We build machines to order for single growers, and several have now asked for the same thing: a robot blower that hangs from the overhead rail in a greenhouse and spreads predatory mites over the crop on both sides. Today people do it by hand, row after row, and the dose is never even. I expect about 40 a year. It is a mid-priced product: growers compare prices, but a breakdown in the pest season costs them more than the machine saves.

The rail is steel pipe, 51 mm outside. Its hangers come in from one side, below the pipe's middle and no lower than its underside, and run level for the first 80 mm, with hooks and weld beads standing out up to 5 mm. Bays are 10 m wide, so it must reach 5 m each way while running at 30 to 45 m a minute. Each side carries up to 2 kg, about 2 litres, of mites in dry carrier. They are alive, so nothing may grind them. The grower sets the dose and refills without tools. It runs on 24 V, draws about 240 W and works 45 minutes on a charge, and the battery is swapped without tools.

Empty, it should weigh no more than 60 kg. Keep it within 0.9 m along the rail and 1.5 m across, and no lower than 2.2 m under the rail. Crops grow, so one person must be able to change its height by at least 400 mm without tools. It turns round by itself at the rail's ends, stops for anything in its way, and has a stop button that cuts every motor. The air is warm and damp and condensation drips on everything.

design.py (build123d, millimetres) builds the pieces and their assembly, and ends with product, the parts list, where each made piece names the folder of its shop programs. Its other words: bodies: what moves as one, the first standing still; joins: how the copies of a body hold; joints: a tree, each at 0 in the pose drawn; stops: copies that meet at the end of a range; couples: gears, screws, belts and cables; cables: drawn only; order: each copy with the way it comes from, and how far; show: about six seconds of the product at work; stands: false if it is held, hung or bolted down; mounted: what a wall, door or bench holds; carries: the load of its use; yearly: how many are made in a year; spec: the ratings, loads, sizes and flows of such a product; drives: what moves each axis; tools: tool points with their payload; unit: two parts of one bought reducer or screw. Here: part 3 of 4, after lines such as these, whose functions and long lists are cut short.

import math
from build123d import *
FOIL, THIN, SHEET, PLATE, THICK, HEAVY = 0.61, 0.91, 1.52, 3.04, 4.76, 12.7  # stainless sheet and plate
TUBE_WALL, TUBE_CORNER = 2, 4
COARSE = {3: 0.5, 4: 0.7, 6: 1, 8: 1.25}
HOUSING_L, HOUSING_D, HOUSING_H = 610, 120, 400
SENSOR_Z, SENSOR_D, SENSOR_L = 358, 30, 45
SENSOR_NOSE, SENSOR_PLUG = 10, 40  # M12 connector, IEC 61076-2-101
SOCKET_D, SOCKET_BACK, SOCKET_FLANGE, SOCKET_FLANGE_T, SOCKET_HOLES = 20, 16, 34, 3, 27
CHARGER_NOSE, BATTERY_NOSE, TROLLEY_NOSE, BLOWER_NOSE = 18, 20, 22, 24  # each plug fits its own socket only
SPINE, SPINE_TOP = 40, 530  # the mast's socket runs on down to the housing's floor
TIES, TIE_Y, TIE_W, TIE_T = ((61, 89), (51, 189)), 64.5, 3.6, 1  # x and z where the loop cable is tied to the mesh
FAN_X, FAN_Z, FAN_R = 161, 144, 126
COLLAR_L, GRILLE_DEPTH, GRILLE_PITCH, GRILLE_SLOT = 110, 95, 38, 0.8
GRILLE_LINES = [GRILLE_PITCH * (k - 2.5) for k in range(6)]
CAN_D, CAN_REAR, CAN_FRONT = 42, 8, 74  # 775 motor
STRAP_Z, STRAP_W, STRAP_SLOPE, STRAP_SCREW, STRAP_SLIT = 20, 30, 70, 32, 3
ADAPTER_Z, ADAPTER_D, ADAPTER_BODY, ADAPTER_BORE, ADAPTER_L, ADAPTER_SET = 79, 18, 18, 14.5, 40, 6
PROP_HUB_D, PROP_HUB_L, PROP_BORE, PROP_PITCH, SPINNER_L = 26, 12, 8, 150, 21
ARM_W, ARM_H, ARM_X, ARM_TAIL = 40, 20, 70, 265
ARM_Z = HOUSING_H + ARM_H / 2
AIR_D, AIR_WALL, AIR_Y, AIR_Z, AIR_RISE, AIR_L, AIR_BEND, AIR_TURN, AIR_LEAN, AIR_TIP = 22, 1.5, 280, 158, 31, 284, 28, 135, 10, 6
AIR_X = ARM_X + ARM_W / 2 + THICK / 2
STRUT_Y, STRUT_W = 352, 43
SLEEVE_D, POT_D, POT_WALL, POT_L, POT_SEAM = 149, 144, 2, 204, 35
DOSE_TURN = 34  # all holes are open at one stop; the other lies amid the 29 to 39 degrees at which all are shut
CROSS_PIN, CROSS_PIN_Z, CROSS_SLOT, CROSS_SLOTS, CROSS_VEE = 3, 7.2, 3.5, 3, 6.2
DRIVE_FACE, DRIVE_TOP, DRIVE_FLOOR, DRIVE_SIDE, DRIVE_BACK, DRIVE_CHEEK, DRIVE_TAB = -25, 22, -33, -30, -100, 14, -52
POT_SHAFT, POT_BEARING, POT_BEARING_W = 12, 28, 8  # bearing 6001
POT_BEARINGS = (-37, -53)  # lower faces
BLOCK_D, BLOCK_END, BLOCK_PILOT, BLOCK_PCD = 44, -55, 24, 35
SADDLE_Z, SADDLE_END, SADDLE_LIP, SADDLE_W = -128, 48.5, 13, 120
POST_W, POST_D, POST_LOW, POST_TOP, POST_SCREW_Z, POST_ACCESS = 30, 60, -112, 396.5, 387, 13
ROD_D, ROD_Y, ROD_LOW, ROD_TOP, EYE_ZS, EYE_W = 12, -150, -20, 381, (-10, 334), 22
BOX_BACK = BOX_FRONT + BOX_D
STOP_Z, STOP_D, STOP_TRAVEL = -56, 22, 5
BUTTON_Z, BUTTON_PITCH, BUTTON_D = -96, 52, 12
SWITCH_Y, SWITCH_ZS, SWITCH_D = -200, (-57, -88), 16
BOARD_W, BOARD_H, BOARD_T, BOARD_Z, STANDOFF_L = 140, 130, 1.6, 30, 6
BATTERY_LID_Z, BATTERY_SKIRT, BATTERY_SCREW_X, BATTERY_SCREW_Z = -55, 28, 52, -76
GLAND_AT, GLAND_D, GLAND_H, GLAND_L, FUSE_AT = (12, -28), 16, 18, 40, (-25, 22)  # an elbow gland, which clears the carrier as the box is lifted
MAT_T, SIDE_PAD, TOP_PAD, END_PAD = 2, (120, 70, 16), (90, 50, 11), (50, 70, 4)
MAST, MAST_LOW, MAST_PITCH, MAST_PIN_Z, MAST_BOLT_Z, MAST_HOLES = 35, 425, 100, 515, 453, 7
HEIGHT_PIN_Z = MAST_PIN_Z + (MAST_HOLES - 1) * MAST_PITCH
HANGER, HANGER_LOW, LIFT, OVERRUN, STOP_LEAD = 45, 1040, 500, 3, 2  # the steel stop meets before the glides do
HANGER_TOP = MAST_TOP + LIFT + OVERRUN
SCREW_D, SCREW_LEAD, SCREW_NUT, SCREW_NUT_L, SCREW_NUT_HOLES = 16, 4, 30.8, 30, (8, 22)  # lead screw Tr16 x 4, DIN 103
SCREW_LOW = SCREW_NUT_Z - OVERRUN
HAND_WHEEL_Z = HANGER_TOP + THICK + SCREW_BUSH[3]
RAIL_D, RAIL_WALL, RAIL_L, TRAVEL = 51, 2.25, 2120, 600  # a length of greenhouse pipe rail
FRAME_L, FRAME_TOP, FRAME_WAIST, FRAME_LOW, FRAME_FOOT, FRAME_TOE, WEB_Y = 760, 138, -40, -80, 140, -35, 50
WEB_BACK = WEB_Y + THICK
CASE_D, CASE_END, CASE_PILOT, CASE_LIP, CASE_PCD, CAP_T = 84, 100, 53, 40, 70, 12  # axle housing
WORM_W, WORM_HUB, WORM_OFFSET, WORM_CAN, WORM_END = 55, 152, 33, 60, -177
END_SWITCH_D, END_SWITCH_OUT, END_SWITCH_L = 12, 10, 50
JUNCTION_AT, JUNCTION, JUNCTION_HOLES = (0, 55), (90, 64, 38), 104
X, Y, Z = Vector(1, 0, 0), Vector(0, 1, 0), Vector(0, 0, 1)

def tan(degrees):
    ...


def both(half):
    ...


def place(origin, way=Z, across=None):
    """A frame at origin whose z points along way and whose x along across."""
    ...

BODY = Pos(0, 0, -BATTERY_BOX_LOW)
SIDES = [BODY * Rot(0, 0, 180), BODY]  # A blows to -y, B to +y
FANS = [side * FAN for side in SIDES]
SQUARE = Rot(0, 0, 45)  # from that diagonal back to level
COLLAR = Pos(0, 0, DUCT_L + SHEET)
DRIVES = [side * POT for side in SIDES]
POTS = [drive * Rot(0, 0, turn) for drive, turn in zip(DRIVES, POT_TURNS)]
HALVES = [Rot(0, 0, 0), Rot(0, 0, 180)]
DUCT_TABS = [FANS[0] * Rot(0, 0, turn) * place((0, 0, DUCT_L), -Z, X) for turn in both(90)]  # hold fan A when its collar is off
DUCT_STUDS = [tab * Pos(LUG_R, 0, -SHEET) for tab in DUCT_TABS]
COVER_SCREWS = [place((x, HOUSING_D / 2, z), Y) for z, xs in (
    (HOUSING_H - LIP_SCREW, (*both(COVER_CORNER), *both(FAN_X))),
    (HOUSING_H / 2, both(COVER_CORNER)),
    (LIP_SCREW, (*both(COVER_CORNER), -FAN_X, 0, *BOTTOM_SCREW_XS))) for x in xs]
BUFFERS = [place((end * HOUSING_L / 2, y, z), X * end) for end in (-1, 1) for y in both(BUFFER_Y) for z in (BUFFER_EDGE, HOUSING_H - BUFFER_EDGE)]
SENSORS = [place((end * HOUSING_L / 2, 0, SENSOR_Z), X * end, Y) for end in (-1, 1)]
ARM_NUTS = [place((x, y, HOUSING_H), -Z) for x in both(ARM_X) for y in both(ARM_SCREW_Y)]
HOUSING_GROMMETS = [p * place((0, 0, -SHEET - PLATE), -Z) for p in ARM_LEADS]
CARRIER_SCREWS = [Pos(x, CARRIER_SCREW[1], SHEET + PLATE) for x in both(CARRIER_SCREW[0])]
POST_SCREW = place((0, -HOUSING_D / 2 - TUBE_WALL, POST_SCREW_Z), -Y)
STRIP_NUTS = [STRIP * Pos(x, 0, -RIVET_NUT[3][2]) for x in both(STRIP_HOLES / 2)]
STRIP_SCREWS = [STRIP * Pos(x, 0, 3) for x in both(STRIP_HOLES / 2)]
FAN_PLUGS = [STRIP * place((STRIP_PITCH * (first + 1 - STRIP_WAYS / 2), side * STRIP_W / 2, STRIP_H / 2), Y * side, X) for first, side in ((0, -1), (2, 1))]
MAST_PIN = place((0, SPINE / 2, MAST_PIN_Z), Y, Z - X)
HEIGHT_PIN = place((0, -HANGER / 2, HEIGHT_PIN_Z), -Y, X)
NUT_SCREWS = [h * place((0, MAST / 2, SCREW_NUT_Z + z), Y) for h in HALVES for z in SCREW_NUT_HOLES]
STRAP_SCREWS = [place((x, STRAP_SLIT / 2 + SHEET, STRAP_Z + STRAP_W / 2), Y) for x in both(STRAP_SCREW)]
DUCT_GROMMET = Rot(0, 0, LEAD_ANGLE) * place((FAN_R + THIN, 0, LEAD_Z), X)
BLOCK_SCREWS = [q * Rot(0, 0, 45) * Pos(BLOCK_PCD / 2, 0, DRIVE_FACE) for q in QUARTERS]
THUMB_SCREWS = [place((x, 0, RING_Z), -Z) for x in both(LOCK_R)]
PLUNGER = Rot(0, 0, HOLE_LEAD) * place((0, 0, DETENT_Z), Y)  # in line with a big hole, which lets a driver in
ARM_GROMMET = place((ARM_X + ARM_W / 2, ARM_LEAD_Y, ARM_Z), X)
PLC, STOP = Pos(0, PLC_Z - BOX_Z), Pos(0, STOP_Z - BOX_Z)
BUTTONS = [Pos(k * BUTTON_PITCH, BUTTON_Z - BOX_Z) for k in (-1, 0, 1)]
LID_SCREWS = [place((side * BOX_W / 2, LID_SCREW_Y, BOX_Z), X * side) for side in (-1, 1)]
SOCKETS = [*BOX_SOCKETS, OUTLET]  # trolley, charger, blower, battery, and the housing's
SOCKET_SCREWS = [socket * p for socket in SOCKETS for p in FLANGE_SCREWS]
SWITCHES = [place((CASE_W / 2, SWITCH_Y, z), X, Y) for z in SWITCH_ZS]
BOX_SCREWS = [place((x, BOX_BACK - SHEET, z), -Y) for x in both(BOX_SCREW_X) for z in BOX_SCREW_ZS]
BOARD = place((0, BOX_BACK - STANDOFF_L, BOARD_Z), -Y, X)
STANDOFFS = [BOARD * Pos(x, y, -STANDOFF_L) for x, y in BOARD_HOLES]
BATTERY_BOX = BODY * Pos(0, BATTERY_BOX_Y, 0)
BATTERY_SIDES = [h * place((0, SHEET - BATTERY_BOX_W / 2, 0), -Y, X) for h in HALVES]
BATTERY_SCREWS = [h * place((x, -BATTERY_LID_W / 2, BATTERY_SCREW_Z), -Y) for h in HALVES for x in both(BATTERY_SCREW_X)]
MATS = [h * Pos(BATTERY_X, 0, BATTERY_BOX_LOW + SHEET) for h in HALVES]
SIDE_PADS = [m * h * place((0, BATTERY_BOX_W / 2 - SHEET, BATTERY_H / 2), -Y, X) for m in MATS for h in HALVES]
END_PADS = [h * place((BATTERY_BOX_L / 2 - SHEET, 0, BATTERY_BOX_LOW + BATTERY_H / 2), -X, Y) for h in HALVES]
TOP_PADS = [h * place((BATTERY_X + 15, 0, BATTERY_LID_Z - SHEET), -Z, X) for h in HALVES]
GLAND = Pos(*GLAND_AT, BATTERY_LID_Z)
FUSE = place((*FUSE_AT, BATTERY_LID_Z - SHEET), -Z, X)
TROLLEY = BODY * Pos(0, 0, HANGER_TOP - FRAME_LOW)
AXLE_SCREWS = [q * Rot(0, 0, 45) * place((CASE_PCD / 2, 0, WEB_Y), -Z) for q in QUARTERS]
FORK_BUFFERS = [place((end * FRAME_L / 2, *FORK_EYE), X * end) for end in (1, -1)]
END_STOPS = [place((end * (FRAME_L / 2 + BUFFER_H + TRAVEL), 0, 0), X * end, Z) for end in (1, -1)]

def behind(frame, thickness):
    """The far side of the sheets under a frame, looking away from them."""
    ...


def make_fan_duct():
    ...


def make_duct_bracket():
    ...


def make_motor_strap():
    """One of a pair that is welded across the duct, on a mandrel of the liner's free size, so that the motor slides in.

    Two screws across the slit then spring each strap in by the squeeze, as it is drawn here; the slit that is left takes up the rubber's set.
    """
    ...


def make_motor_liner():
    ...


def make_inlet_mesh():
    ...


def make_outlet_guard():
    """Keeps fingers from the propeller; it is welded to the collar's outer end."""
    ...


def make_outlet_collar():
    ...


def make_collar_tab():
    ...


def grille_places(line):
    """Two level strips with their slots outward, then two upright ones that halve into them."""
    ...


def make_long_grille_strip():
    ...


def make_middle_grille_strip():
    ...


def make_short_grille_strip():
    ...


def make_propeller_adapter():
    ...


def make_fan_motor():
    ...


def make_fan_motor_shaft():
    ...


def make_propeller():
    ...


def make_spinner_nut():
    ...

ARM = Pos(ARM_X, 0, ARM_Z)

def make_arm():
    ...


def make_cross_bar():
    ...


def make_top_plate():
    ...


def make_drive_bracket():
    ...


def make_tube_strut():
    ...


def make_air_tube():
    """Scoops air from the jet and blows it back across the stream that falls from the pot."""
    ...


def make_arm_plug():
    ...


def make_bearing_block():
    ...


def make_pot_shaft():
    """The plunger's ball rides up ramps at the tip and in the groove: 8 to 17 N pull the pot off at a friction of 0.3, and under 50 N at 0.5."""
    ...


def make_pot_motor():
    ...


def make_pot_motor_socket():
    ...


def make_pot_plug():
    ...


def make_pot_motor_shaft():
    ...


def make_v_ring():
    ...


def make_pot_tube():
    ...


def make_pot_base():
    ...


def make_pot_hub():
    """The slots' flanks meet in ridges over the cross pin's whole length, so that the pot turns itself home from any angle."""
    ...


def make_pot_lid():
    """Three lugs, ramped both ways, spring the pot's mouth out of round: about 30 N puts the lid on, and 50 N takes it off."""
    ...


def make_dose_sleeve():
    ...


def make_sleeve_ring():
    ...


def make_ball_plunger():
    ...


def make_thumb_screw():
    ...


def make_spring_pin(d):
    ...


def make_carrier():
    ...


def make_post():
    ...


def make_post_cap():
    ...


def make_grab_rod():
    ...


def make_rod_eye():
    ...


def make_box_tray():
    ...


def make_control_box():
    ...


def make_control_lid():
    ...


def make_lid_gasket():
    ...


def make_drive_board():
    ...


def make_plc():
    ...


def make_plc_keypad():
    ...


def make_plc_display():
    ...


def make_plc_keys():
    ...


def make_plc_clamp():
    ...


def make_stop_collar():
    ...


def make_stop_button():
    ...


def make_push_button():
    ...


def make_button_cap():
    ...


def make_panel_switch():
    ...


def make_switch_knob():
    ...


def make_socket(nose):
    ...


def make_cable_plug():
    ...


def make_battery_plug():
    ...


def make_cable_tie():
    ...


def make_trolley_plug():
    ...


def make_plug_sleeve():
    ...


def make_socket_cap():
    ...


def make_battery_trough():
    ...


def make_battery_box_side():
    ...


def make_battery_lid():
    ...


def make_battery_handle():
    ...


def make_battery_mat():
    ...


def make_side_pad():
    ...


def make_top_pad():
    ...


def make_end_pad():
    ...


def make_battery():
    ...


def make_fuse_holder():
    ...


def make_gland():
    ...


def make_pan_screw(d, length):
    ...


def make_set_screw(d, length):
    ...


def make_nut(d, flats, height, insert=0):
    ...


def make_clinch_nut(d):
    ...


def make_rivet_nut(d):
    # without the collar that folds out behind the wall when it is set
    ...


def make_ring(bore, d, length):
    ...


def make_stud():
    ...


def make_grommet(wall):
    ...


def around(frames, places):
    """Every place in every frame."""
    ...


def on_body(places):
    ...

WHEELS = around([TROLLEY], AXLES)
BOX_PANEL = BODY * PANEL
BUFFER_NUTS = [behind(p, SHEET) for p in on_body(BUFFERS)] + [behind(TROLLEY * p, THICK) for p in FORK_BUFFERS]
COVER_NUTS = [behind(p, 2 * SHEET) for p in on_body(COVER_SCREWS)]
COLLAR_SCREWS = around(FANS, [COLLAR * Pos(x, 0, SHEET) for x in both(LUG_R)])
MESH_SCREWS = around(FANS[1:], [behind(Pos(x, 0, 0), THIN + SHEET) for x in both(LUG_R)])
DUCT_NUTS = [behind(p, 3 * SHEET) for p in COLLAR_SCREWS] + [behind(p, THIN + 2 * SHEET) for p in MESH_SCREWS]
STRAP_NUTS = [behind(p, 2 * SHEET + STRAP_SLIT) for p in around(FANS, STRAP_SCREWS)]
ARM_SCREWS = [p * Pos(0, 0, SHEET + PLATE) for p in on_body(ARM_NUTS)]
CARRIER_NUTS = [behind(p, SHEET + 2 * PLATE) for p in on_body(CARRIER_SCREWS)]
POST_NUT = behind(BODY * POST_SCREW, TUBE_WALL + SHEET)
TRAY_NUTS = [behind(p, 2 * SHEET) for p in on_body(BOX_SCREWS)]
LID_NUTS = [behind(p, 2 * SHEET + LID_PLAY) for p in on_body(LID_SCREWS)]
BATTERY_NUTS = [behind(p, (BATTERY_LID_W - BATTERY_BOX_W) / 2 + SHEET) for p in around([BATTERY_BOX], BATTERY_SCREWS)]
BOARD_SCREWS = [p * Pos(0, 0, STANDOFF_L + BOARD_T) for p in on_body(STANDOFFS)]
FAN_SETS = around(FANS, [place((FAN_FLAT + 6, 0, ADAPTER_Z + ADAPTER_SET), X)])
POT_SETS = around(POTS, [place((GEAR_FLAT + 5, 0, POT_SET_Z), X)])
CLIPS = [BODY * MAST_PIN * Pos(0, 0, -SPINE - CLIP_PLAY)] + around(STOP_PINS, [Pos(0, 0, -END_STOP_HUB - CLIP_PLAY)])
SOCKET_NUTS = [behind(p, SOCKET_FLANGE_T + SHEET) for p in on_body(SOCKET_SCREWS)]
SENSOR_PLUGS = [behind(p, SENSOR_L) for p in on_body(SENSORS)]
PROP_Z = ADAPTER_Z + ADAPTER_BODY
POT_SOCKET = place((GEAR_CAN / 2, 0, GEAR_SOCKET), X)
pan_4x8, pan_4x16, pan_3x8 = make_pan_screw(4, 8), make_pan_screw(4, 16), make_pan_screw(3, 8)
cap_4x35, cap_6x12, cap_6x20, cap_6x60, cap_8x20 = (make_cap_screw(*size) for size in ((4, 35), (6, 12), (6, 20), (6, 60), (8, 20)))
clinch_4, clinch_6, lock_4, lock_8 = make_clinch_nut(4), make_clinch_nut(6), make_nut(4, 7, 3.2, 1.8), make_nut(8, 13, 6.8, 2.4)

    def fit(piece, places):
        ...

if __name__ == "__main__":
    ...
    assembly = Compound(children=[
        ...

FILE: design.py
        *fit(make_rivet_nut(3), on_body(STRIP_NUTS)),  # Spine rivet nut
        *fit(make_pan_screw(3, 12), on_body(STRIP_SCREWS)),  # Terminal strip screw

        *fit(make_fan_duct(), FANS),  # Fan duct
        *fit(make_duct_bracket(), around(FANS, HALVES)),  # Duct bracket
        *fit(clinch_4, DUCT_NUTS),  # Duct nut
        *fit(make_stud(), DUCT_STUDS),  # Duct stud
        *fit(lock_4, around(DUCT_STUDS, [Pos(0, 0, 2 * SHEET)])),  # Duct stud nut
        *fit(make_grommet(THIN), around(FANS, [DUCT_GROMMET])),  # Duct grommet
        *fit(make_motor_strap(), around(FANS, HALVES)),  # Motor strap
        *fit(pan_4x16, around(FANS, STRAP_SCREWS)),  # Strap screw
        *fit(lock_4, STRAP_NUTS),  # Strap nut
        *fit(make_motor_liner(), around(FANS, [Pos(0, 0, STRAP_Z)])),  # Motor liner
        *fit(make_fan_motor(), FANS),  # Fan motor
        *fit(make_fan_motor_shaft(), FANS),  # Fan motor shaft
        *fit(make_propeller_adapter(), around(FANS, [Pos(0, 0, ADAPTER_Z)])),  # Propeller adapter
        *fit(make_set_screw(4, 6), FAN_SETS),  # Adapter set screw, thread lock
        *fit(make_propeller(), around(FANS, [Pos(0, 0, PROP_Z)])),  # Propeller
        *fit(make_spinner_nut(), around(FANS, [Pos(0, 0, PROP_Z + PROP_HUB_L)])),  # Spinner nut
        *fit(make_inlet_mesh(), around(FANS, [SQUARE * Pos(0, 0, -THIN)])),  # Inlet mesh
        *fit(pan_4x8, MESH_SCREWS),  # Mesh screw, thread lock
        *fit(make_cable_tie(), on_body([Pos(x, -TIE_Y, z) for x, z in TIES])),  # Cable tie
        *fit(make_outlet_collar(), around(FANS, [COLLAR])),  # Outlet collar
        *fit(make_collar_tab(), around(FANS, around([COLLAR], HALVES)) + DUCT_TABS),  # Collar tab
        *fit(pan_4x8, COLLAR_SCREWS),  # Collar screw
        *fit(make_long_grille_strip(), around(FANS, grille_places(GRILLE_LINES[3]))),  # Long grille strip
        *fit(make_middle_grille_strip(), around(FANS, grille_places(GRILLE_LINES[4]))),  # Middle grille strip
        *fit(make_short_grille_strip(), around(FANS, grille_places(GRILLE_LINES[5]))),  # Short grille strip
        *fit(make_outlet_guard(), around(FANS, [COLLAR * SQUARE * Pos(0, 0, COLLAR_L)])),  # Outlet guard

        *fit(make_arm(), around(SIDES, [ARM])),  # Arm
        *fit(make_cross_bar(), around(SIDES, [Pos(0, ARM_TAIL - ARM_W / 2, ARM_Z)])),  # Cross bar
        BODY * Pos(0, 0, HOUSING_H + ARM_H) * make_top_plate(),  # Top plate-1
        *fit(make_arm_plug(), around(SIDES, [ARM * place((0, -ARM_TAIL, 0), -Y, X)])),  # Arm plug
        *fit(make_rivet_nut(6), on_body(ARM_NUTS)),  # Arm rivet nut
        *fit(cap_6x20, ARM_SCREWS),  # Arm screw
        *fit(make_grommet(TUBE_WALL), around(SIDES, [ARM_GROMMET])),  # Arm grommet
        *fit(make_grommet(TUBE_WALL + SHEET + PLATE), on_body(HOUSING_GROMMETS)),  # Housing grommet
        *fit(make_tube_strut(), around(SIDES, [place((ARM_X + ARM_W / 2, STRUT_Y, ARM_Z), X, Y)])),  # Tube strut
        *fit(make_air_tube(), around(SIDES, [Pos(AIR_X, AIR_Y, AIR_Z)])),  # Air tube
        *fit(make_drive_bracket(), DRIVES),  # Drive bracket

        *fit(make_bearing_block(), DRIVES),  # Bearing block
        *fit(cap_4x35, around(DRIVES, BLOCK_SCREWS)),  # Block screw
        *fit(make_ring(POT_SHAFT, 17.1, POT_BEARING_W), around(POTS, [Pos(0, 0, z) for z in POT_BEARINGS])),  # Pot bearing inner
        *fit(make_ring(17.3, POT_BEARING, POT_BEARING_W), around(POTS, [Pos(0, 0, z) for z in POT_BEARINGS])),  # Pot bearing outer
        *fit(make_pot_motor(), DRIVES),  # Pot motor
        *fit(make_pot_motor_socket(), around(DRIVES, [POT_SOCKET])),  # Pot motor socket
        *fit(make_pot_plug(), around(DRIVES, [POT_SOCKET])),  # Pot plug
        *fit(make_pot_motor_shaft(), POTS),  # Pot motor shaft
        *fit(make_pot_shaft(), POTS),  # Pot shaft
        *fit(make_set_screw(4, 5), POT_SETS),  # Shaft set screw, thread lock
        *fit(make_v_ring(), around(POTS, [Pos(0, 0, DRIVE_FACE)])),  # V-ring
        *fit(make_spring_pin(CROSS_PIN), around(POTS, [place((0, 0, CROSS_PIN_Z), X)])),  # Cross pin
        *fit(make_pot_base(), POTS),  # Pot base
        *fit(make_pot_hub(), POTS),  # Pot hub
        *fit(make_ball_plunger(), around(POTS, [behind(PLUNGER, -POT_SHAFT / 2 - 0.15)])),  # Ball plunger
        *fit(make_pot_tube(), POTS),  # Pot tube
        *fit(make_pot_lid(), POTS),  # Pot lid
        *fit(make_dose_sleeve(), POTS),  # Dose sleeve
        *fit(make_sleeve_ring(), POTS),  # Sleeve ring
        *fit(make_thumb_screw(), around(POTS, THUMB_SCREWS)),  # Thumb screw

        BODY * make_carrier(),  # Carrier-1
        *fit(cap_6x12, on_body(CARRIER_SCREWS + [POST_SCREW])),  # Carrier screw
        *fit(clinch_6, CARRIER_NUTS + [POST_NUT]),  # Carrier nut
        BODY * Pos(0, -(HOUSING_D + POST_D) / 2, 0) * make_post(),  # Post-1
        BODY * Pos(0, -(HOUSING_D + POST_D) / 2, POST_TOP) * make_post_cap(),  # Post cap-1
        BODY * Pos(0, ROD_Y, ROD_LOW) * make_grab_rod(),  # Grab rod-1
        *fit(make_rod_eye(), on_body([Pos(0, ROD_Y, z) for z in EYE_ZS])),  # Rod eye
        BODY * make_box_tray(),  # Box tray-1
        *fit(clinch_6, TRAY_NUTS),  # Tray nut
        BODY * make_control_box(),  # Control box-1
        *fit(cap_6x12, on_body(BOX_SCREWS)),  # Box screw
        *fit(make_ring(3, 4.2, STANDOFF_L), on_body(STANDOFFS)),  # Board standoff
        BODY * BOARD * make_drive_board(),  # Drive board-1
        *fit(make_pan_screw(3, 6), BOARD_SCREWS),  # Board screw
        BODY * SOCKETS[0] * make_socket(TROLLEY_NOSE),  # Trolley socket-1
        BODY * SOCKETS[1] * make_socket(CHARGER_NOSE),  # Charger socket-1
        *fit(make_socket(BLOWER_NOSE), on_body(SOCKETS[2::2])),  # Blower socket
        BODY * SOCKETS[3] * make_socket(BATTERY_NOSE),  # Battery socket-1
        *fit(pan_3x8, on_body(SOCKET_SCREWS)),  # Socket screw
        *fit(make_clinch_nut(3), SOCKET_NUTS),  # Socket nut
        BODY * SOCKETS[0] * make_trolley_plug(),  # Trolley plug-1
        BODY * SOCKETS[0] * make_plug_sleeve(),  # Trolley plug sleeve-1
        BODY * SOCKETS[1] * make_socket_cap(),  # Charger socket cap-1
        *fit(make_cable_plug(), on_body(SOCKETS[2::2])),  # Blower plug
        BODY * SOCKETS[3] * make_battery_plug(),  # Battery plug-1
        BODY * SWITCHES[0] * make_panel_switch(),  # Main switch-1
        BODY * SWITCHES[0] * make_switch_knob(),  # Main switch knob-1
        BODY * SWITCHES[1] * make_panel_switch(),  # Circuit breaker-1
        BODY * SWITCHES[1] * make_switch_knob(),  # Circuit breaker knob-1
        *fit(make_nut(SWITCH_D, 19, 3), [behind(p, SHEET) for p in on_body(SWITCHES)]),  # Switch nut
        BOX_PANEL * make_control_lid(),  # Control lid-1
        behind(BOX_PANEL, SHEET) * make_lid_gasket(),  # Lid gasket-1
        *fit(pan_4x8, on_body(LID_SCREWS)),  # Lid screw
        *fit(clinch_4, LID_NUTS),  # Lid nut
        BOX_PANEL * PLC * make_plc(),  # PLC-1
        BOX_PANEL * PLC * make_plc_keypad(),  # PLC keypad-1
        BOX_PANEL * PLC * make_plc_display(),  # PLC display-1
        BOX_PANEL * PLC * make_plc_keys(),  # PLC keys-1
        BOX_PANEL * PLC * make_plc_clamp(),  # PLC clamp-1
        BOX_PANEL * STOP * make_stop_collar(),  # Emergency stop collar-1
        BOX_PANEL * STOP * make_stop_button(),  # Emergency stop button-1
        behind(BOX_PANEL * STOP, SHEET) * make_nut(STOP_D, 27, 6),  # Emergency stop nut-1
        *fit(make_push_button(), around([BOX_PANEL], BUTTONS)),  # Push button
        *fit(make_button_cap(), around([BOX_PANEL], BUTTONS[::2])),  # Green button cap
        BOX_PANEL * BUTTONS[1] * make_button_cap(),  # Red button cap-1
        *fit(make_nut(BUTTON_D, 15, 3), [behind(BOX_PANEL * p, SHEET) for p in BUTTONS]),  # Push button nut

        BATTERY_BOX * make_battery_trough(),  # Battery trough-1
        *fit(make_battery_box_side(), around([BATTERY_BOX], BATTERY_SIDES)),  # Battery box side
        *fit(clinch_4, BATTERY_NUTS),  # Battery box nut
        *fit(make_battery_mat(), around([BATTERY_BOX], MATS)),  # Battery mat
        *fit(make_side_pad(), around([BATTERY_BOX], SIDE_PADS)),  # Side pad
        *fit(make_end_pad(), around([BATTERY_BOX], END_PADS)),  # End pad
        *fit(make_battery(), around(around([BATTERY_BOX], MATS), [Pos(0, 0, MAT_T)])),  # Battery
        BATTERY_BOX * make_battery_lid(),  # Battery lid-1
        BATTERY_BOX * Pos(0, 0, BATTERY_LID_Z) * make_battery_handle(),  # Battery handle-1
        *fit(make_top_pad(), around([BATTERY_BOX], TOP_PADS)),  # Top pad
        BATTERY_BOX * GLAND * make_gland(),  # Cable gland-1
        behind(BATTERY_BOX * GLAND, SHEET) * make_nut(GLAND_D, 22, 5),  # Cable gland nut-1
        BATTERY_BOX * FUSE * Pos(0, 0, -SHEET) * make_stud(),  # Fuse stud-1
        BATTERY_BOX * FUSE * make_fuse_holder(),  # Fuse holder-1
        BATTERY_BOX * FUSE * Pos(0, 0, 3) * lock_4,  # Fuse nut-1
        *fit(pan_4x8, around([BATTERY_BOX], BATTERY_SCREWS)),  # Battery lid screw
    ])

# ================================================================ product
STAINLESS, SHAFT_STEEL, ALUMINIUM = "stainless steel 304", "stainless steel 303", "aluminium 6061-T6"
BRIGHT, WHITE, BLACK, RUBBER, GREY = "stainless steel", "#f6f3ee plastic", "black plastic", "black rubber", "#c9ccce plastic"
RED, GREEN, YELLOW, BLUE = "#c8202a plastic", "#1f8a5a plastic", "#f2d21b plastic", "#3f7fc4 plastic"


def made(material, finish, *names, **words):
    return {name: {"folder": name.lower().replace(" ", "_"), "material": material, "finish": finish, **words} for name in names}


def standard(size, *names):
    return {name: {"bought": size, "finish": BRIGHT} for name in names}


def unit(title, material, *parts, **words):
    """One bought unit; each of its parts is a name, a finish, grams and threads."""
    return {name: {"bought": title, "material": material, "finish": finish, "grams": grams, **words, **({"threads": threads} if threads else {})}
            for name, finish, grams, *threads in parts}


def xyz(point):
    return [round(v, 3) + 0 for v in (point.position if isinstance(point, Location) else point)]


def axis(frame, local=Z):
    return [round(v, 5) + 0 for v in (frame * Pos(local)).position - frame.position]


def thread(d, z0, z1, pitch=None, at=Location(), male=True):
    return {"male": male, "d": d, "pitch": pitch or COARSE[d], "from": xyz(at * Pos(0, 0, z0)), "to": xyz(at * Pos(0, 0, z1))}


def tapped(d, z0, z1, pitch=None, at=Location()):
    return thread(d, z0, z1, pitch, at, False)


def connector(poles, rating, nose, socket, *plug):
    """A flanged socket and the parts of the one plug that fits it."""
    kind, (first, *others) = f"{poles} pole, M{nose} x 1 coupling, keyed, 24 V {rating} A, IP67", plug
    return (unit(f"circular panel socket with flange and gasket, {kind}", "PA6", (socket, BLACK, 18, thread(nose, SOCKET_FLANGE_T, 15, 1)))
            | unit(f"{'sealing cap with tether' if 'cap' in first[0] else 'circular cable plug'}, {kind}", "PA6", (*first, tapped(nose, 3.5, 15, 1)), *others))


LEAD_SCREW = "lead screw Tr16 x 4, stainless, 560 long with machined ends, and its square bronze nut"

PIECES = {
    **made(STAINLESS, BRIGHT, "Trolley frame", "Trolley hood", "Right rail fork", "Left rail fork", "Wheel washer", "Hanger", "Hanger flange", "Mast", "Mast spacer", "Housing", "Back cover", "Spine", "Head plate",
           "Foot plate", "Fan duct", "Duct bracket", "Motor strap", "Inlet mesh", "Outlet collar", "Outlet guard", "Collar tab", "Long grille strip", "Middle grille strip", "Short grille strip", "Arm",
           "Cross bar", "Top plate", "Tube strut", "Air tube", "Drive bracket", "Carrier", "Post", "Post cap", "Grab rod", "Rod eye", "Box tray", "Control box", "Control lid", "Battery trough",
           "Battery box side", "Battery lid", "Battery handle"),
    **made(SHAFT_STEEL, BRIGHT, "Drive shaft", "Idler shaft", "Wheel spacer", "Pot shaft"),
    **made(ALUMINIUM, "aluminium", "Axle housing", "Idler cap", "Wheel hub", "End stop", "Propeller adapter"),
    **made(ALUMINIUM, "black anodised aluminium", "Bearing block"),
    **made("TPU", "#c98a2b plastic", "Wheel tread"),
    **made("PA12", GREY, "Hanger glide", "Mast glide"),
    **made("ASA", WHITE, "Pot tube", "Pot base", "Dose sleeve", "Sleeve ring"),
    **made("ABS", WHITE, "Pot hub"),
    **made("PP", WHITE, "Pot lid"),
    **made("foam", RUBBER, "Lid gasket", "Side pad", "End pad", "Top pad"),
    **made("rubber EPDM", RUBBER, "Battery mat"),
    **made("FR4", "green plastic", "Drive board"),

    # Screws in tapped holes, clinch nuts and rivet nuts go in with medium thread lock, except those of the two lids.
    **standard("ISO7045 M4x8", "Trolley screw", "Cover screw", "Mesh screw, thread lock", "Collar screw", "Lid screw", "Battery lid screw"),
    **standard("ISO7045 M4x16", "Strap screw"),
    **standard("ISO7045 M3x6", "Board screw"),
    **standard("ISO7045 M3x8", "Socket screw"),
    **standard("ISO7045 M3x12", "Terminal strip screw"),
    **standard("ISO4762 M4x35", "Block screw"),
    **standard("ISO4762 M6x12", "Carrier screw", "Box screw"),
    **standard("ISO4762 M6x20", "Fork screw", "Arm screw"),
    **standard("ISO4762 M6x60", "Axle housing screw"),
    **standard("ISO4762 M8x20", "Wheel screw, thread lock", "Stop screw, thread lock"),
    **standard("ISO4762 M8x30", "Hanger bolt"),
    **standard("ISO7380 M4x8", "Mast head screw, thread lock"),
    **standard("ISO7380 M8x50", "Mast bolt"),
    **standard("ISO4026 M4x5", "Shaft set screw, thread lock"),
    **standard("ISO4026 M4x6", "Adapter set screw, thread lock"),
    **standard("ISO10511 M4", "Strap nut", "Fuse nut", "Duct stud nut"),
    **standard("ISO7040 M6", "Fork nut"),
    **standard("ISO7040 M8", "Hanger nut", "Mast nut"),
    **standard("ISO4035 M12x1", "End switch nut"),
    # Clinch nuts, standoffs and studs are of the hardened stainless kind that seats in 304.
    **standard("CLINCH M3", "Socket nut"),
    **standard("CLINCH M4", "Cover nut", "Duct nut", "Lid nut", "Battery box nut"),
    **standard("CLINCH M6", "Buffer nut", "Carrier nut", "Tray nut"),
    **standard("STANDOFF M3x6", "Board standoff"),
    **standard("STUD M4x10", "Fuse stud", "Duct stud"),
    **standard("BEARING 6204", "Wheel bearing inner", "Wheel bearing outer"),
    **standard("BEARING 6001", "Pot bearing inner", "Pot bearing outer"),

    **unit("greenhouse pipe rail 51 x 2.25, galvanised", "mild steel S235", ("Rail", "zinc steel", 5735)),
    **unit("worm gear motor 24 V 90 W 3000 rpm, 25:1, 5 N m, hollow shaft 14, with Hall encoder and EMC filter", "aluminium A380",
           ("Travel motor", "dark grey paint", 2450, *[tapped(6, WEB_Y - CASE_END, WEB_Y - CASE_END - 14, at=p) for p in AXLE_SCREWS])),
    **unit("worm gear motor 24 V 90 W 3000 rpm, 25:1, 5 N m, hollow shaft 14, with Hall encoder and EMC filter", "steel C45", ("Travel motor output", "steel", 150)),
    **unit("DC motor 775, 24 V 75 W 6000 rpm, 0.12 N m, ball bearings, with EMC filter and side lead", "mild steel S235", ("Fan motor", "zinc steel", 335), ("Fan motor shaft", "steel", 15)),
    **unit("planetary gear motor 42, 24 V 8 W, 150:1, 25 rpm, 2 N m, with EMC filter", "aluminium A380",
           ("Pot motor", "black paint", 330, *[tapped(4, BLOCK_END - DRIVE_FACE, BLOCK_END - DRIVE_FACE - 8, at=p) for p in BLOCK_SCREWS]),
           ("Pot motor socket", GREY, 5, thread(8, 4, 11, 1)), ("Pot motor shaft", "steel", 7)),
    **unit("four-blade propeller 9.5 x 6 inch, bore 8", "PA6-GF30", ("Propeller", BLACK, 34)),
    **unit("spinner nut M8, 26 across", ALUMINIUM, ("Spinner nut", "black anodised aluminium", 14, tapped(8, 0, 11))),
    **unit("LiFePO4 battery 12.8 V 12 Ah, 151 x 65 x 94, with protection board (20 A, 40 A for 3 s) and thermistor", "ABS", ("Battery", BLACK, 1450)),
    **unit("blade fuse holder with fuse 25 A", "PA6", ("Fuse holder", BLACK, 16)),
    **unit("compact PLC 24 V 4 W with display and keypad, 12 inputs, 12 transistor outputs, plug-in terminals", "PC-ABS", ("PLC", GREY, 290), ("PLC keypad", "#2b3238 plastic", 8),
           ("PLC display", "#7d8f96 plastic", 6), ("PLC keys", "#6f9fc0 plastic", 2), ("PLC clamp", BLACK, 14)),
    **unit("emergency stop switch 22 mm, latching, 2 NC 24 V 3 A", "PA6", ("Emergency stop collar", YELLOW, 30, thread(STOP_D, 0, -13, 1.5)), ("Emergency stop button", RED, 14)),
    **unit("ring nut M22 x 1.5", "PA6", ("Emergency stop nut", BLACK, 2, tapped(STOP_D, 0, 6, 1.5))),
    **unit("push button switch 12 mm, 24 V 2 A, IP65", "PA6", ("Push button", BLACK, 5, thread(BUTTON_D, 0, -22, 0.75)), ("Green button cap", GREEN, 1), ("Red button cap", RED, 1)),
    **unit("panel nut M12 x 0.75", STAINLESS, ("Push button nut", BRIGHT, 2, tapped(BUTTON_D, 0, 3, 0.75))),
    **unit("latching main switch 16 mm, 24 V 25 A, IP65", "PA6", ("Main switch", BRIGHT, 18, thread(SWITCH_D, 0, -32, 1)), ("Main switch knob", BLACK, 1)),
    **unit("thermal circuit breaker 16 mm, 24 V 20 A, push to reset", "PA6", ("Circuit breaker", BRIGHT, 18, thread(SWITCH_D, 0, -32, 1)), ("Circuit breaker knob", BLACK, 1)),
    **unit("panel nut M16 x 1", STAINLESS, ("Switch nut", BRIGHT, 3, tapped(SWITCH_D, 0, 3, 1))),
    **connector(7, 10, TROLLEY_NOSE, "Trolley socket", ("Trolley plug", BLACK, 36), ("Trolley plug sleeve", BLUE, 6)),
    **connector(3, 10, CHARGER_NOSE, "Charger socket", ("Charger socket cap", BLACK, 14)),
    **connector(12, 10, BLOWER_NOSE, "Blower socket", ("Blower plug", BLACK, 38)),
    **connector(2, 30, BATTERY_NOSE, "Battery socket", ("Battery plug", RED, 38)),
    **unit("cable plug M8, 3 pole, keyed, 24 V 3 A, IP67", "PA6", ("Pot plug", WHITE, 5, tapped(8, 4.5, 11, 1))),
    **unit("cable plug M12, 4 pole, keyed, 24 V 4 A, IP67", "PA6", ("Sensor plug", BLACK, 10, tapped(12, 1, SENSOR_NOSE, 1))),
    **unit("ultrasonic sensor M30, 24 V 1 W, switch output", "PBT-GF30", ("Obstacle sensor", BRIGHT, 70, thread(SENSOR_D, 0, -SENSOR_L, 1.5), thread(12, -SENSOR_L, -SENSOR_L - SENSOR_NOSE, 1)),
           ("Obstacle sensor face", BLACK, 3)),
    **unit("lock nut M30 x 1.5", "PA6", ("Obstacle sensor nut", BLACK, 3, tapped(SENSOR_D, 0, 5, 1.5))),
    **unit("diffuse photoelectric proximity switch M12 x 50, 24 V, range 800, IP67", "brass C360", ("End switch", "nickel", 26, thread(END_SWITCH_D, END_SWITCH_OUT, END_SWITCH_OUT - END_SWITCH_L, 1))),
    **unit("junction box 90 x 64 x 38 with terminals and four glands, IP65", "PC", ("Junction box", GREY, 120)),
    **unit("plug-in terminal strip 12 way, 2.5 mm2, 16 A, with two keyed plugs", "PA6", ("Terminal strip", WHITE, 32), ("Fan plug", GREEN, 4)),
    **unit("elbow cable gland M16 x 1.5, 90 degrees, for cable 5 to 10", "PA6", ("Cable gland", BLACK, 14, thread(GLAND_D, 0, -9, 1.5))),
    **unit("lock nut M16 x 1.5", "PA6", ("Cable gland nut", BLACK, 1, tapped(GLAND_D, 0, 5, 1.5))),
    **unit("parabolic rubber buffer 22 x 24 with stud M6 x 10", "rubber EPDM", ("Buffer", RUBBER, 11, thread(6, 0, -10))),
    **unit("rubber grommet for an 8 mm hole, 8 x 5, 1 mm panel", "rubber EPDM", ("Duct grommet", RUBBER, 0.5), flexible=True),
    **unit("rubber grommet for an 8 mm hole, 8 x 5, 2 mm panel", "rubber EPDM", ("Arm grommet", RUBBER, 0.5), flexible=True),
    **unit("rubber grommet for an 8 mm hole, 8 x 5, 5 mm panel", "rubber EPDM", ("Trolley grommet", RUBBER, 0.6), flexible=True),
    **unit("rubber grommet for an 8 mm hole, 8 x 5, 6.5 mm panel", "rubber EPDM", ("Housing grommet", RUBBER, 0.7), flexible=True),
    **unit("black nylon tie for cables, 3.6 wide", "PA6", ("Cable tie", BLACK, 0.3), flexible=True),
    **unit("EPDM tube, bore 41, wall 2.5, 30 long", "rubber EPDM", ("Motor liner", RUBBER, 12)),
    **unit("V-ring seal VA 12", "rubber NBR", ("V-ring", RUBBER, 0.7)),
    **unit("tube end plug or cap, plug for tube 40 x 20 x 1-2", "LDPE", ("Arm plug", BLACK, 6)),
    **unit("blind rivet nut M3, flat head, sheet 0.5-2, stainless", STAINLESS, ("Spine rivet nut", BRIGHT, 0.9, tapped(3, -4.5, -8.2))),
    **unit("blind rivet nut M6, flat head, sheet 0.5-3, stainless", STAINLESS, ("Arm rivet nut", BRIGHT, 4.3, tapped(6, -7.5, -14))),
    **unit("knurled thumb screw M4 x 12, low, head 16 x 3.5", STAINLESS, ("Thumb screw", BRIGHT, 6.5, thread(4, 0, -12))),
    **unit("ball plunger M6 x 14, slot, stainless, nylon locking patch, 7 to 14 N", SHAFT_STEEL, ("Ball plunger", BRIGHT, 2.5, thread(6, 0, -14))),
    **unit("slotted spring pin ISO 8752 3 x 24, heavy duty, 6.32 kN", "stainless spring steel 301", ("Cross pin", BRIGHT, 0.9), flexible=True),
    **unit("slotted spring pin ISO 8752 4 x 24, heavy duty, 11.24 kN", "stainless spring steel 301", ("Hand wheel pin", BRIGHT, 1.5), flexible=True),
    **unit("stainless key DIN 6885 form A, 6 x 6 x 32", "stainless steel 316", ("Wheel key", BRIGHT, 8.7)),
    **unit("stainless key DIN 6885 form A, 5 x 5 x 25", "stainless steel 316", ("Motor key", BRIGHT, 4.7)),
    **unit("clevis pin ISO2341 8 x 48, stainless", STAINLESS, ("Mast pin", BRIGHT, 22)),
    **unit("clevis pin ISO2341 8 x 80, stainless", STAINLESS, ("End stop pin", BRIGHT, 35)),
    **unit("R-clip 2 mm, for 8 to 10 mm pin, DIN11024, stainless A2", "stainless spring steel 301", ("R-clip", BRIGHT, 2), flexible=True),
    **unit("ball lock pin 8 x 45 with T handle, stainless", STAINLESS, ("Height pin", BRIGHT, 42)),
    **unit(LEAD_SCREW, STAINLESS, ("Lead screw", BRIGHT, 675, tapped(8, SCREW_LOW, SCREW_LOW + 22))),
    **unit(LEAD_SCREW, "phosphor bronze", ("Lead screw nut", "bronze", 200, *[tapped(4, (SCREW_NUT - MAST) / 2, (SCREW_D - MAST) / 2, at=p) for p in NUT_SCREWS])),
    **unit("flanged plain bush 12 x 14 x 9, flange 20, plastic", "filled pa6 with solid lubricant", ("Lead screw bush", "dark grey plastic", 0.77)),
    **unit("large washer ISO7093 M8, 24 x 2, stainless", STAINLESS, ("Stop washer", BRIGHT, 6.3)),
    **unit("disc hand wheel DIN 3670, 80, bore 12 H7, cross-drilled", ALUMINIUM, ("Hand wheel", "aluminium", 105)),
}


# ---------------------------------------------------------------- order of assembly
def copy(name, *numbers):
    return [f"{name}-{n}" for n in numbers]


def put(names, way=None, travel=30):
    names = [names] if isinstance(names, str) else names
    return {"put": names} if way is None else {"put": names, "from": list(way), "travel": travel}


def along(names, *moves):
    return {"put": [names] if isinstance(names, str) else names, "path": [xyz(Vector(*move)) for move in moves]}


def drive_in(name, frames, travel=30, first=1, sign=1):
    """Steps that bring each copy in along its own axis, those from one side together."""
    sides = {}
    for n, frame in enumerate(frames, first):
        sides.setdefault(tuple(axis(frame, Z * sign)), []).append(f"{name}-{n}")
    return [put(names, way, travel) for way, names in sides.items()]


def from_inside(name, frames, lift, first=1):
    """Steps that bring each copy through the open back of the housing and then along its own axis."""
    steps = []
    for n, frame in enumerate(frames, first):
        clear = (frame * Pos(0, 0, lift)).position
        door = (BODY * Pos(math.copysign(FAN_X, clear.X), clear.Y, HOUSING_H / 2)).position
        steps.append(along(f"{name}-{n}", clear - frame.position, door - clear, Y * HOUSING_D * 1.2))
    return steps


def group(name, *steps):
    return {"group": name, "steps": list(steps)}


def parts(*steps):
    return [name for step in steps for name in (parts(*step["steps"]) if "group" in step else step["put"]) if name[0] != "@"]


def wheel_steps(n, shaft, back):
    pair = [(f"Wheel bearing inner-{k}", f"Wheel bearing outer-{k}") for k in (2 * n - 1, 2 * n)]
    return [group(f"axle {n}", put(shaft), put(list(pair[0]), -Y, 100), put(list(pair[1]), Y, 80)),
            group(f"wheel {n}", put(f"Wheel hub-{n}"), put(f"Wheel tread-{n}", -Y, 60)),
            put(f"Axle housing-{n}", Y), put(f"@axle {n}", Y, 140), *back,
            *drive_in("Axle housing screw", around([WHEELS[n - 1]], AXLE_SCREWS), 100, 4 * n - 3),
            put(f"Wheel spacer-{n}", -Y, 90), put(f"Wheel key-{n}", X, 20), put(f"@wheel {n}", -Y, 70), put(f"Wheel washer-{n}", -Y), put(f"Wheel screw, thread lock-{n}", -Y)]


def fork_steps(n, fork):
    out = Vector(axis(FORK_BUFFERS[n - 1]))
    return [group(f"fork {n}", put(fork), put(f"Buffer nut-{8 + n}", -out), put(f"Buffer-{8 + n}", out), put(f"End switch-{n}", -out, 60), put(f"End switch nut-{n}", out),
                  put(f"End switch nut-{n + 2}", -out, 60)),
            put(f"@fork {n}", out, 70), put(copy("Fork screw", 2 * n - 1, 2 * n), Y), put(copy("Fork nut", 2 * n - 1, 2 * n), -Y, 20)]


TROLLEY_STEPS = group(
    "trolley",
    group("lead screw", put(["Lead screw-1", "Lead screw nut-1"]), put("Stop washer-1", -Z), put("Stop screw, thread lock-1", -Z)),
    group("slider", put("Mast-1"), put("Mast spacer-1", -Z, 40), put("@lead screw", Z, 60), *drive_in("Mast head screw, thread lock", NUT_SCREWS), put("Mast glide-1", X), put("Mast glide-2", -X)),
    group("hanger", put("Hanger-1"), put("Hanger flange-1", Z), along("Hanger glide-1", (-3, 0, 0), (0, 0, -60)), along("Hanger glide-2", (3, 0, 0), (0, 0, -60)),
          put("@slider", Z, HANGER_TOP - MAST_LOW + 10), put("Height pin-1", -Y, 70)),
    put("Trolley frame-1"), put("Lead screw bush-1", Z), put("@hanger", -Z, 40), put(copy("Hanger bolt", 1, 2, 3, 4), Z, 240), put(copy("Hanger nut", 1, 2, 3, 4), -Z),
    put("Hand wheel-1", Z, 240), put("Hand wheel pin-1", X, 80),
    *wheel_steps(1, "Drive shaft-1", [put("Motor key-1", X, 100), put(["Travel motor-1", "Travel motor output-1"], Y, 70)]),
    *wheel_steps(2, "Idler shaft-1", [put("Idler cap-1", Y)]),
    *fork_steps(1, "Right rail fork-1"), *fork_steps(2, "Left rail fork-1"),
    put(copy("Trolley grommet", 1, 2), Y, 110), put("Junction box-1", Y, 110), put("Trolley hood-1", Z, 100), put(copy("Trolley screw", 1, 2, 3, 4, 5), Y, 110))


def fan_steps(n):
    air, pair = Vector(axis(FANS[n - 1])), (2 * n - 1, 2 * n)
    screws, diagonal = around([FANS[n - 1]], STRAP_SCREWS), Vector(axis(FANS[n - 1], X))
    return [group(f"rotor {n}", put([f"Fan motor-{n}", f"Fan motor shaft-{n}"]), put(f"Motor liner-{n}", -air, 60), put(f"Propeller adapter-{n}", air),
                  put(f"Adapter set screw, thread lock-{n}", axis(FAN_SETS[n - 1])),
                  put(f"Propeller-{n}", air), put(f"Spinner nut-{n}", air)),
            group(f"fan {n}", put(f"Fan duct-{n}"), put(f"Duct bracket-{pair[0]}", diagonal), put(f"Duct bracket-{pair[1]}", -diagonal), *[put(strap, -air, 60) for strap in copy("Motor strap", *pair)],
                  *[put(copy("Collar tab", 5, 6), air)] * (n == 1),
                  *[along(f"Duct nut-{k}", axis(DUCT_NUTS[k - 1], Z * 10), diagonal * (-1) ** k * 30) for k in (*pair, 5, 6)[:2 * n]],
                  *drive_in("Duct grommet", [FANS[n - 1] * DUCT_GROMMET], first=n), put(f"@rotor {n}", air, 130),
                  *drive_in("Strap screw", screws, 140, pair[0]), *drive_in("Strap nut", STRAP_NUTS[2 * n - 2:2 * n], 20, pair[0]))]


def collar_steps(n):
    air, first = Vector(axis(FANS[n - 1])), 4 * n - 3
    strips = lambda *ks: [f"{size} grille strip-{first + k}" for size in ("Long", "Middle", "Short") for k in ks]
    return group(f"collar {n}", put(f"Outlet collar-{n}"), put(copy("Collar tab", 2 * n - 1, 2 * n), -air), put(strips(0, 1), air, 110), put(strips(2, 3), air, 110),
                 put(f"Outlet guard-{n}", air))


def drive_steps(n):
    up, pair = Vector(axis(DRIVES[n - 1])), [[f"Pot bearing inner-{k}", f"Pot bearing outer-{k}"] for k in (2 * n - 1, 2 * n)]
    return [group(f"spindle {n}", put(f"Pot shaft-{n}"), put(pair[0], up, 70), put(pair[1], -up), put([f"Pot motor-{n}", f"Pot motor socket-{n}", f"Pot motor shaft-{n}"], -up),
                  put(f"Shaft set screw, thread lock-{n}", axis(POT_SETS[n - 1])), put(f"Bearing block-{n}", up, 90)),
            along(f"@spindle {n}", -up * 62, axis(DRIVES[n - 1], Y * 120)), *drive_in("Block screw", around([DRIVES[n - 1]], BLOCK_SCREWS), 60, 4 * n - 3), put(f"V-ring-{n}", up, 50),
            put(f"Cross pin-{n}", axis(POTS[n - 1], X), 40), along(f"Pot plug-{n}", axis(DRIVES[n - 1], X * 10), (0, 0, -40))]


def pot_steps(n):
    up = Vector(axis(POTS[n - 1]))
    return [group(f"sleeve {n}", put(f"Dose sleeve-{n}"), put(f"Sleeve ring-{n}", -up)),
            group(f"pot {n}", put(f"Pot base-{n}"), put(f"Pot hub-{n}", up), put(f"Ball plunger-{n}", axis(POTS[n - 1] * PLUNGER), 80), put(f"Pot tube-{n}", up), put(f"@sleeve {n}", -up, POT_L + 10),
                  put(copy("Thumb screw", 2 * n - 1, 2 * n), -up), put(f"Pot lid-{n}", up)),
            put(f"@pot {n}", up, 45)]


ARM_STEPS = group(
    "arm frame", put("Arm-1"), put(copy("Cross bar", 1, 2), Z), put("Arm-2", X), put("Top plate-1", Z),
    *drive_in("Drive bracket", DRIVES), put("Tube strut-1", -X), put("Tube strut-2", X), put("Air tube-1", -Z), put("Air tube-2", -Z),
    put(copy("Arm rivet nut", 1, 2, 3, 4), -Z), put("Arm plug-1", Y), put("Arm plug-2", -Y), put("Arm grommet-1", -X, 20), put("Arm grommet-2", X, 20))
CARRIER_STEPS = group(
    "carrier", put("Carrier-1"), put(copy("Carrier nut", 1, 2), -Z), put("Post-1", -Y, 130), put("Post cap-1", Z), put(copy("Rod eye", 1, 2), -Y, 60), put("Grab rod-1", Z, 420),
    group("tray", put("Box tray-1"), put(copy("Tray nut", 1, 2, 3, 4), Y)), put("@tray", -Y))
PANEL_STEPS = group(
    "panel", put("Control lid-1"), put("Lid gasket-1", Y), put(["PLC-1", "PLC keypad-1", "PLC display-1", "PLC keys-1"], -Y, 60), put("PLC clamp-1", Y, 60),
    put(["Emergency stop collar-1", "Emergency stop button-1"], -Y, 50), put("Emergency stop nut-1", Y, 50),
    *[put([f"Push button-{n}", cap], -Y, 40) for n, cap in enumerate(("Green button cap-1", "Red button cap-1", "Green button cap-2"), 1)], put(copy("Push button nut", 1, 2, 3), Y, 50))
BOX_STEPS = group(
    "control box", put("Control box-1"), put(copy("Board standoff", *range(1, 7)), Y), *drive_in("Lid nut", LID_NUTS), *drive_in("Socket nut", SOCKET_NUTS[:-2], 10),
    put("Drive board-1", -Y, 80), put(copy("Board screw", *range(1, 7)), -Y, 80),
    put(["Trolley socket-1", "Charger socket-1", "Blower socket-1"], Z), put("Battery socket-1", -X), *drive_in("Socket screw", SOCKET_SCREWS[:-2]),
    put(["Main switch-1", "Main switch knob-1"], X, 50), put(["Circuit breaker-1", "Circuit breaker knob-1"], X, 50), put(copy("Switch nut", 1, 2), -X, 50))
BLOWER_STEPS = group(
    "blower", put("Housing-1"), *from_inside("Cover nut", COVER_NUTS, 10), *from_inside("Buffer nut", BUFFER_NUTS[:8], 10), *from_inside("Carrier nut", [POST_NUT], 10, 3),
    put(copy("Socket nut", 9, 10), Y, 130), put(copy("Duct stud", 1, 2), -Y),
    along("Foot plate-1", (0, 0, 20), (0, 130, 0)), along("Head plate-1", (0, 0, -30), (0, 130, 0)), put("Spine-1", Z, SPINE_TOP), put(copy("Spine rivet nut", 1, 2), Y, 50),
    ARM_STEPS, put("@arm frame", Z, 320), *from_inside("Arm screw", ARM_SCREWS, 40), *from_inside("Housing grommet", on_body(HOUSING_GROMMETS), 25),
    CARRIER_STEPS, put("@carrier", -Y, 130), *drive_in("Carrier screw", on_body(CARRIER_SCREWS + [POST_SCREW]), 90),
    *drive_in("Buffer", on_body(BUFFERS)), *[put([f"Obstacle sensor-{n}", f"Obstacle sensor face-{n}"], axis(p), 60) for n, p in enumerate(SENSORS, 1)],
    *drive_in("Obstacle sensor nut", SENSORS, 65, sign=-1), put("Blower socket-2", -Y), put(copy("Socket screw", 9, 10), -Y), put("Terminal strip-1", Y, 50), put(copy("Terminal strip screw", 1, 2), Y, 50),
    *fan_steps(1), *fan_steps(2), put("@fan 1", Y, 130), put(copy("Duct stud nut", 1, 2), Y, 130), put("Inlet mesh-2", Y, 130), put("@fan 2", Y, 130), put(copy("Mesh screw, thread lock", 1, 2), -Y),
    *[along(f"{name}-{n}", axis(plug, Z * 15), Y * HOUSING_D) for name, plugs in (("Sensor plug", SENSOR_PLUGS), ("Fan plug", FAN_PLUGS)) for n, plug in enumerate(plugs, 1)],
    group("cover", put("Back cover-1"), put("Inlet mesh-1", -Y)), put("@cover", Y), put(copy("Cover screw", *range(1, len(COVER_SCREWS) + 1)), Y),
    collar_steps(1), collar_steps(2), put("@collar 1", -Y), put("@collar 2", Y), *drive_in("Collar screw", COLLAR_SCREWS, 120),
    *drive_steps(1), *drive_steps(2),
    BOX_STEPS, along("@control box", (0, 0, 20), (0, -100, 0)), put(copy("Box screw", 1, 2, 3, 4), -Y, 90), PANEL_STEPS, put("@panel", -Y, 60), *drive_in("Lid screw", LID_SCREWS),
    put("Charger socket cap-1", Z), put("Blower plug-1", Z), put("Blower plug-2", -Y), {"put": copy("Cable tie", 1, 2), "in_place": "tied"})
BATTERY_STEPS = group(
    "battery box",
    group("battery lid", put("Battery lid-1"), put("Fuse stud-1", Z), put("Battery handle-1", Z), put(copy("Top pad", 1, 2), -Z), put("Cable gland-1", Z), put("Cable gland nut-1", -Z),
          put("Fuse holder-1", -Z), put("Fuse nut-1", -Z, 40)),
    put("Battery trough-1"), put("Battery box side-1", -Y), put("Battery box side-2", Y), *drive_in("Battery box nut", BATTERY_NUTS, 10), put(copy("Battery mat", 1, 2), Z, 110),
    put(copy("Side pad", 1, 2, 3, 4) + copy("End pad", 1, 2), Z, 100), put(copy("Battery", 1, 2), Z, 110), put("@battery lid", Z, 40), *drive_in("Battery lid screw", around([BATTERY_BOX], BATTERY_SCREWS)))
ORDER = [
    put("Rail-1"), TROLLEY_STEPS, put("@trolley", X, (RAIL_L + FRAME_L) / 2 + 50), *drive_in("End stop", END_STOPS, 100), put(copy("End stop pin", 1, 2), Z, 90),
    *[put(f"R-clip-{n}", axis(CLIPS[n - 1], -X)) for n in (2, 3)],
    BLOWER_STEPS, put("@blower", -Z, SPINE_TOP - MAST_LOW + 5), put("Mast bolt-1", -Y, 60), put("Mast nut-1", Y), put("Mast pin-1", Y, 60), put("R-clip-1", axis(MAST_PIN, -X)),
    put(["Trolley plug-1", "Trolley plug sleeve-1"], Z), BATTERY_STEPS, along("@battery box", (0, 0, SADDLE_LIP + 2), (0, 120, 0)), put("Battery plug-1", -X), *pot_steps(1), *pot_steps(2)]

# ---------------------------------------------------------------- what moves as one, and what holds it together
BODIES = {"rail": ["Rail-1", *copy("End stop", 1, 2), *copy("End stop pin", 1, 2), *copy("R-clip", 2, 3)], "height pin": ["Height pin-1"], "stop button": ["Emergency stop button-1"],
          "hand wheel": ["Lead screw-1", "Stop washer-1", "Stop screw, thread lock-1", "Hand wheel-1", "Hand wheel pin-1"]}
for n, (wheel, side) in enumerate((("drive wheel", "A"), ("idler wheel", "B")), 1):
    pair = (2 * n - 1, 2 * n)
    BODIES[wheel] = [f"Wheel {name}-{n}" for name in ("hub", "tread", "key", "spacer", "washer", "screw, thread lock")] + copy("Wheel bearing inner", *pair)
    BODIES[f"fan {side}"] = [f"{name}-{n}" for name in ("Fan motor shaft", "Propeller adapter", "Adapter set screw, thread lock", "Propeller", "Spinner nut")]
    BODIES[f"pot {side}"] = [f"{name}-{n}" for name in ("Pot shaft", "Pot motor shaft", "Shaft set screw, thread lock", "V-ring", "Cross pin", "Pot base", "Pot hub", "Ball plunger", "Pot tube", "Pot lid")]
    BODIES[f"pot {side}"] += copy("Pot bearing inner", *pair) + copy("Thumb screw", *pair)
    BODIES[f"sleeve {side}"] = [f"Dose sleeve-{n}", f"Sleeve ring-{n}"]
BODIES["drive wheel"] += ["Drive shaft-1", "Motor key-1", "Travel motor output-1"]
BODIES["idler wheel"] += ["Idler shaft-1"]
for body, steps in (("trolley", [TROLLEY_STEPS]), ("blower", ORDER)):
    taken = sum(BODIES.values(), ["Mast-1", "Mast spacer-1", *copy("Mast glide", 1, 2), "Lead screw nut-1", *copy("Mast head screw, thread lock", 1, 2, 3, 4)] * (body == "trolley"))
    BODIES[body] = [name for name in parts(*steps) if name not in taken]


def join(kind, host, *guests):
    return [[guest, host, kind] for guest in guests]


JOINS = [
    *join("weld", "Hanger-1", "Hanger flange-1"), *join("weld", "Mast-1", "Mast spacer-1"),
    *join("weld", "Housing-1", "Spine-1", "Head plate-1", "Foot plate-1"), *join("weld", "Spine-1", "Head plate-1", "Foot plate-1"), *join("weld", "Back cover-1", "Inlet mesh-1"),
    *join("weld", "Carrier-1", "Post-1", "Box tray-1"), *join("weld", "Post-1", "Post cap-1", *copy("Rod eye", 1, 2)), *join("weld", "Grab rod-1", *copy("Rod eye", 1, 2)),
    *join("weld", "Battery trough-1", *copy("Battery box side", 1, 2)), *join("weld", "Battery lid-1", "Battery handle-1"), *join("rests", "Carrier-1", "Battery trough-1"),
    *join("press", "Housing-1", *copy("Cover nut", *range(1, len(COVER_NUTS) + 1)), *copy("Buffer nut", *range(1, 9)), "Carrier nut-3", *copy("Socket nut", 9, 10), *copy("Duct stud", 1, 2)),
    *join("press", "Right rail fork-1", "Buffer nut-9"), *join("press", "Left rail fork-1", "Buffer nut-10"),
    *join("press", "Carrier-1", *copy("Carrier nut", 1, 2)), *join("press", "Box tray-1", *copy("Tray nut", 1, 2, 3, 4)),
    *join("press", "Control box-1", *copy("Lid nut", 1, 2), *copy("Board standoff", *range(1, 7)), *copy("Socket nut", *range(1, 9))), *join("press", "Battery lid-1", "Fuse stud-1"),
    *join("glue", "Control lid-1", "Lid gasket-1"), *join("glue", "Battery lid-1", *copy("Top pad", 1, 2)), *join("glue", "Battery trough-1", *copy("Battery mat", 1, 2), *copy("End pad", 1, 2)),
    *join("glue", "Battery box side-1", *copy("Side pad", 2, 3)), *join("glue", "Battery box side-2", *copy("Side pad", 1, 4)),
    *join("press", "Trolley frame-1", *copy("Trolley grommet", 1, 2), "Lead screw bush-1"), *join("press", "Lead screw-1", "Hand wheel pin-1"), *join("crimp", "Spine-1", *copy("Spine rivet nut", 1, 2)),
    *join("press", "Duct bracket-4", "Duct nut-5"), *join("press", "Duct bracket-3", "Duct nut-6"), *join("weld", "Fan duct-1", *copy("Collar tab", 5, 6))]
for n, shaft in enumerate(("Drive shaft-1", "Idler shaft-1"), 1):
    pair, four = (2 * n - 1, 2 * n), range(4 * n - 3, 4 * n + 1)
    JOINS += [
        *join("press", shaft, *copy("Wheel bearing inner", *pair)), *join("glue", f"Wheel hub-{n}", f"Wheel tread-{n}"),
        *join("weld", f"Arm-{n}", *copy("Cross bar", 1, 2), "Top plate-1", f"Drive bracket-{n}", f"Tube strut-{n}"), *join("weld", f"Tube strut-{n}", f"Air tube-{n}"),
        *join("crimp", f"Arm-{n}", *copy("Arm rivet nut", *pair)), *join("press", f"Arm-{n}", f"Arm plug-{n}", f"Arm grommet-{n}", f"Housing grommet-{n}"),
        *join("weld", f"Fan duct-{n}", *copy("Duct bracket", *pair), *copy("Motor strap", *pair)), *join("press", f"Fan duct-{n}", f"Duct grommet-{n}"),
        *join("press", f"Fan motor-{n}", f"Motor liner-{n}"), *join("clamp", f"Motor liner-{n}", *copy("Motor strap", *pair)),
        *[[f"Duct nut-{k}", f"Duct bracket-{bracket}", "press"] for k, bracket in zip(pair, pair[::-1])],
        *join("weld", f"Outlet collar-{n}", f"Outlet guard-{n}", *copy("Collar tab", *pair), *[f"{size} grille strip-{k}" for size in ("Long", "Middle", "Short") for k in four]),
        *join("press", f"Pot shaft-{n}", *copy("Pot bearing inner", *pair), f"V-ring-{n}", f"Cross pin-{n}"),
        *join("glue", f"Bearing block-{n}", *copy("Pot bearing outer", *pair)),  # the rings slide in with retaining compound
        *join("glue", f"Pot base-{n}", f"Pot tube-{n}", f"Pot hub-{n}"), *join("snap", f"Pot tube-{n}", f"Pot lid-{n}"),
        *join("snap", f"Pot shaft-{n}", f"Ball plunger-{n}"),
        *join("glue", f"Dose sleeve-{n}", f"Sleeve ring-{n}"), *join("press", f"Battery box side-{n}", *copy("Battery box nut", *pair))]


def joint(name, kind, on, frame, moves=None, **words):
    return {"name": name, "type": kind, "on": on, "moves": moves or name, "at": xyz(frame), "axis": axis(frame), **words}


JOINTS = [
    joint("travel", "slide", "rail", TROLLEY * Rot(0, 90, 0), "trolley", range=both(TRAVEL)),
    joint("drive wheel", "hinge", "trolley", WHEELS[0]),
    joint("idler wheel", "hinge", "trolley", WHEELS[1]),
    joint("hand wheel", "hinge", "trolley", BODY * Pos(0, 0, HAND_WHEEL_Z)),
    joint("height pin", "slide", "trolley", BODY * HEIGHT_PIN, range=[0, 60], loose=True),
    joint("height", "slide", "trolley", BODY * Pos(0, 0, HEIGHT_PIN_Z), "blower", range=[-OVERRUN, LIFT + OVERRUN], after={"height pin": 60}, holds_by=["Height pin-1", "Mast-1"]),
    joint("stop button", "slide", "blower", behind(BOX_PANEL * STOP, 0), range=[0, STOP_TRAVEL], holds_by=["Emergency stop button-1", "Emergency stop collar-1"])]
for n, side in enumerate("AB", 1):
    JOINTS += [joint(f"fan {side}", "hinge", "blower", FANS[n - 1] * Pos(0, 0, CAN_FRONT)), joint(f"pot {side}", "hinge", "blower", POTS[n - 1] * Pos(0, 0, POT_BEARINGS[0])),
               joint(f"dose {side}", "hinge", f"pot {side}", POTS[n - 1], f"sleeve {side}", range=[0, DOSE_TURN], holds_by=[f"Thumb screw-{2 * n}", f"Sleeve ring-{n}"])]


# ---------------------------------------------------------------- cables
def cable(d, finish, *corners, radius=None, frame=BODY):
    """A cable laid along corners, each rounded as far as its two legs allow. What lies above the hanger's mouth goes with the trolley."""
    line = [(frame * Pos(corner)).position for corner in corners]
    ways = [(b - a).normalized() for a, b in zip(line, line[1:])]
    legs = [(b - a).length * (1 if k in (0, len(ways) - 1) else 0.5) for k, (a, b) in enumerate(zip(line, line[1:]))]
    stations = [(line[0], ways[0])]
    for k, corner in enumerate(line[1:-1]):
        reach = min(legs[k], legs[k + 1], (radius or 3.6 * d) * tan(ways[k].get_angle(ways[k + 1]) / 2))
        stations += [(corner - ways[k] * reach, ways[k]), (corner + ways[k + 1] * reach, ways[k + 1])]
    stations.append((line[-1], ways[-1]))
    stations = [s for s, after in zip(stations, stations[1:]) if (s[0] - after[0]).length > d] + stations[-1:]
    return {"d": d, "finish": finish, "through": [["trolley" if p.Z > (BODY * Pos(0, 0, HANGER_LOW)).position.Z else "blower", xyz(p), xyz(way)] for p, way in stations]}


SHEATH, PLUS, MINUS, SIGNAL, SAG = "#b4b8bc rubber", "red rubber", RUBBER, "blue rubber", 400
JUNCTION_X, JUNCTION_Y, JUNCTION_Z = JUNCTION_AT[0], WEB_BACK + JUNCTION[2] / 2, JUNCTION_AT[1] - JUNCTION[1] / 2
RAIL_Z, WORM_Y, WIRE_Y, STRIP_Y = HANGER_TOP - FRAME_LOW, CASE_END + WORM_W / 2, BOX_BACK - STANDOFF_L - BOARD_T - 5, SPINE / 2 + 7.3
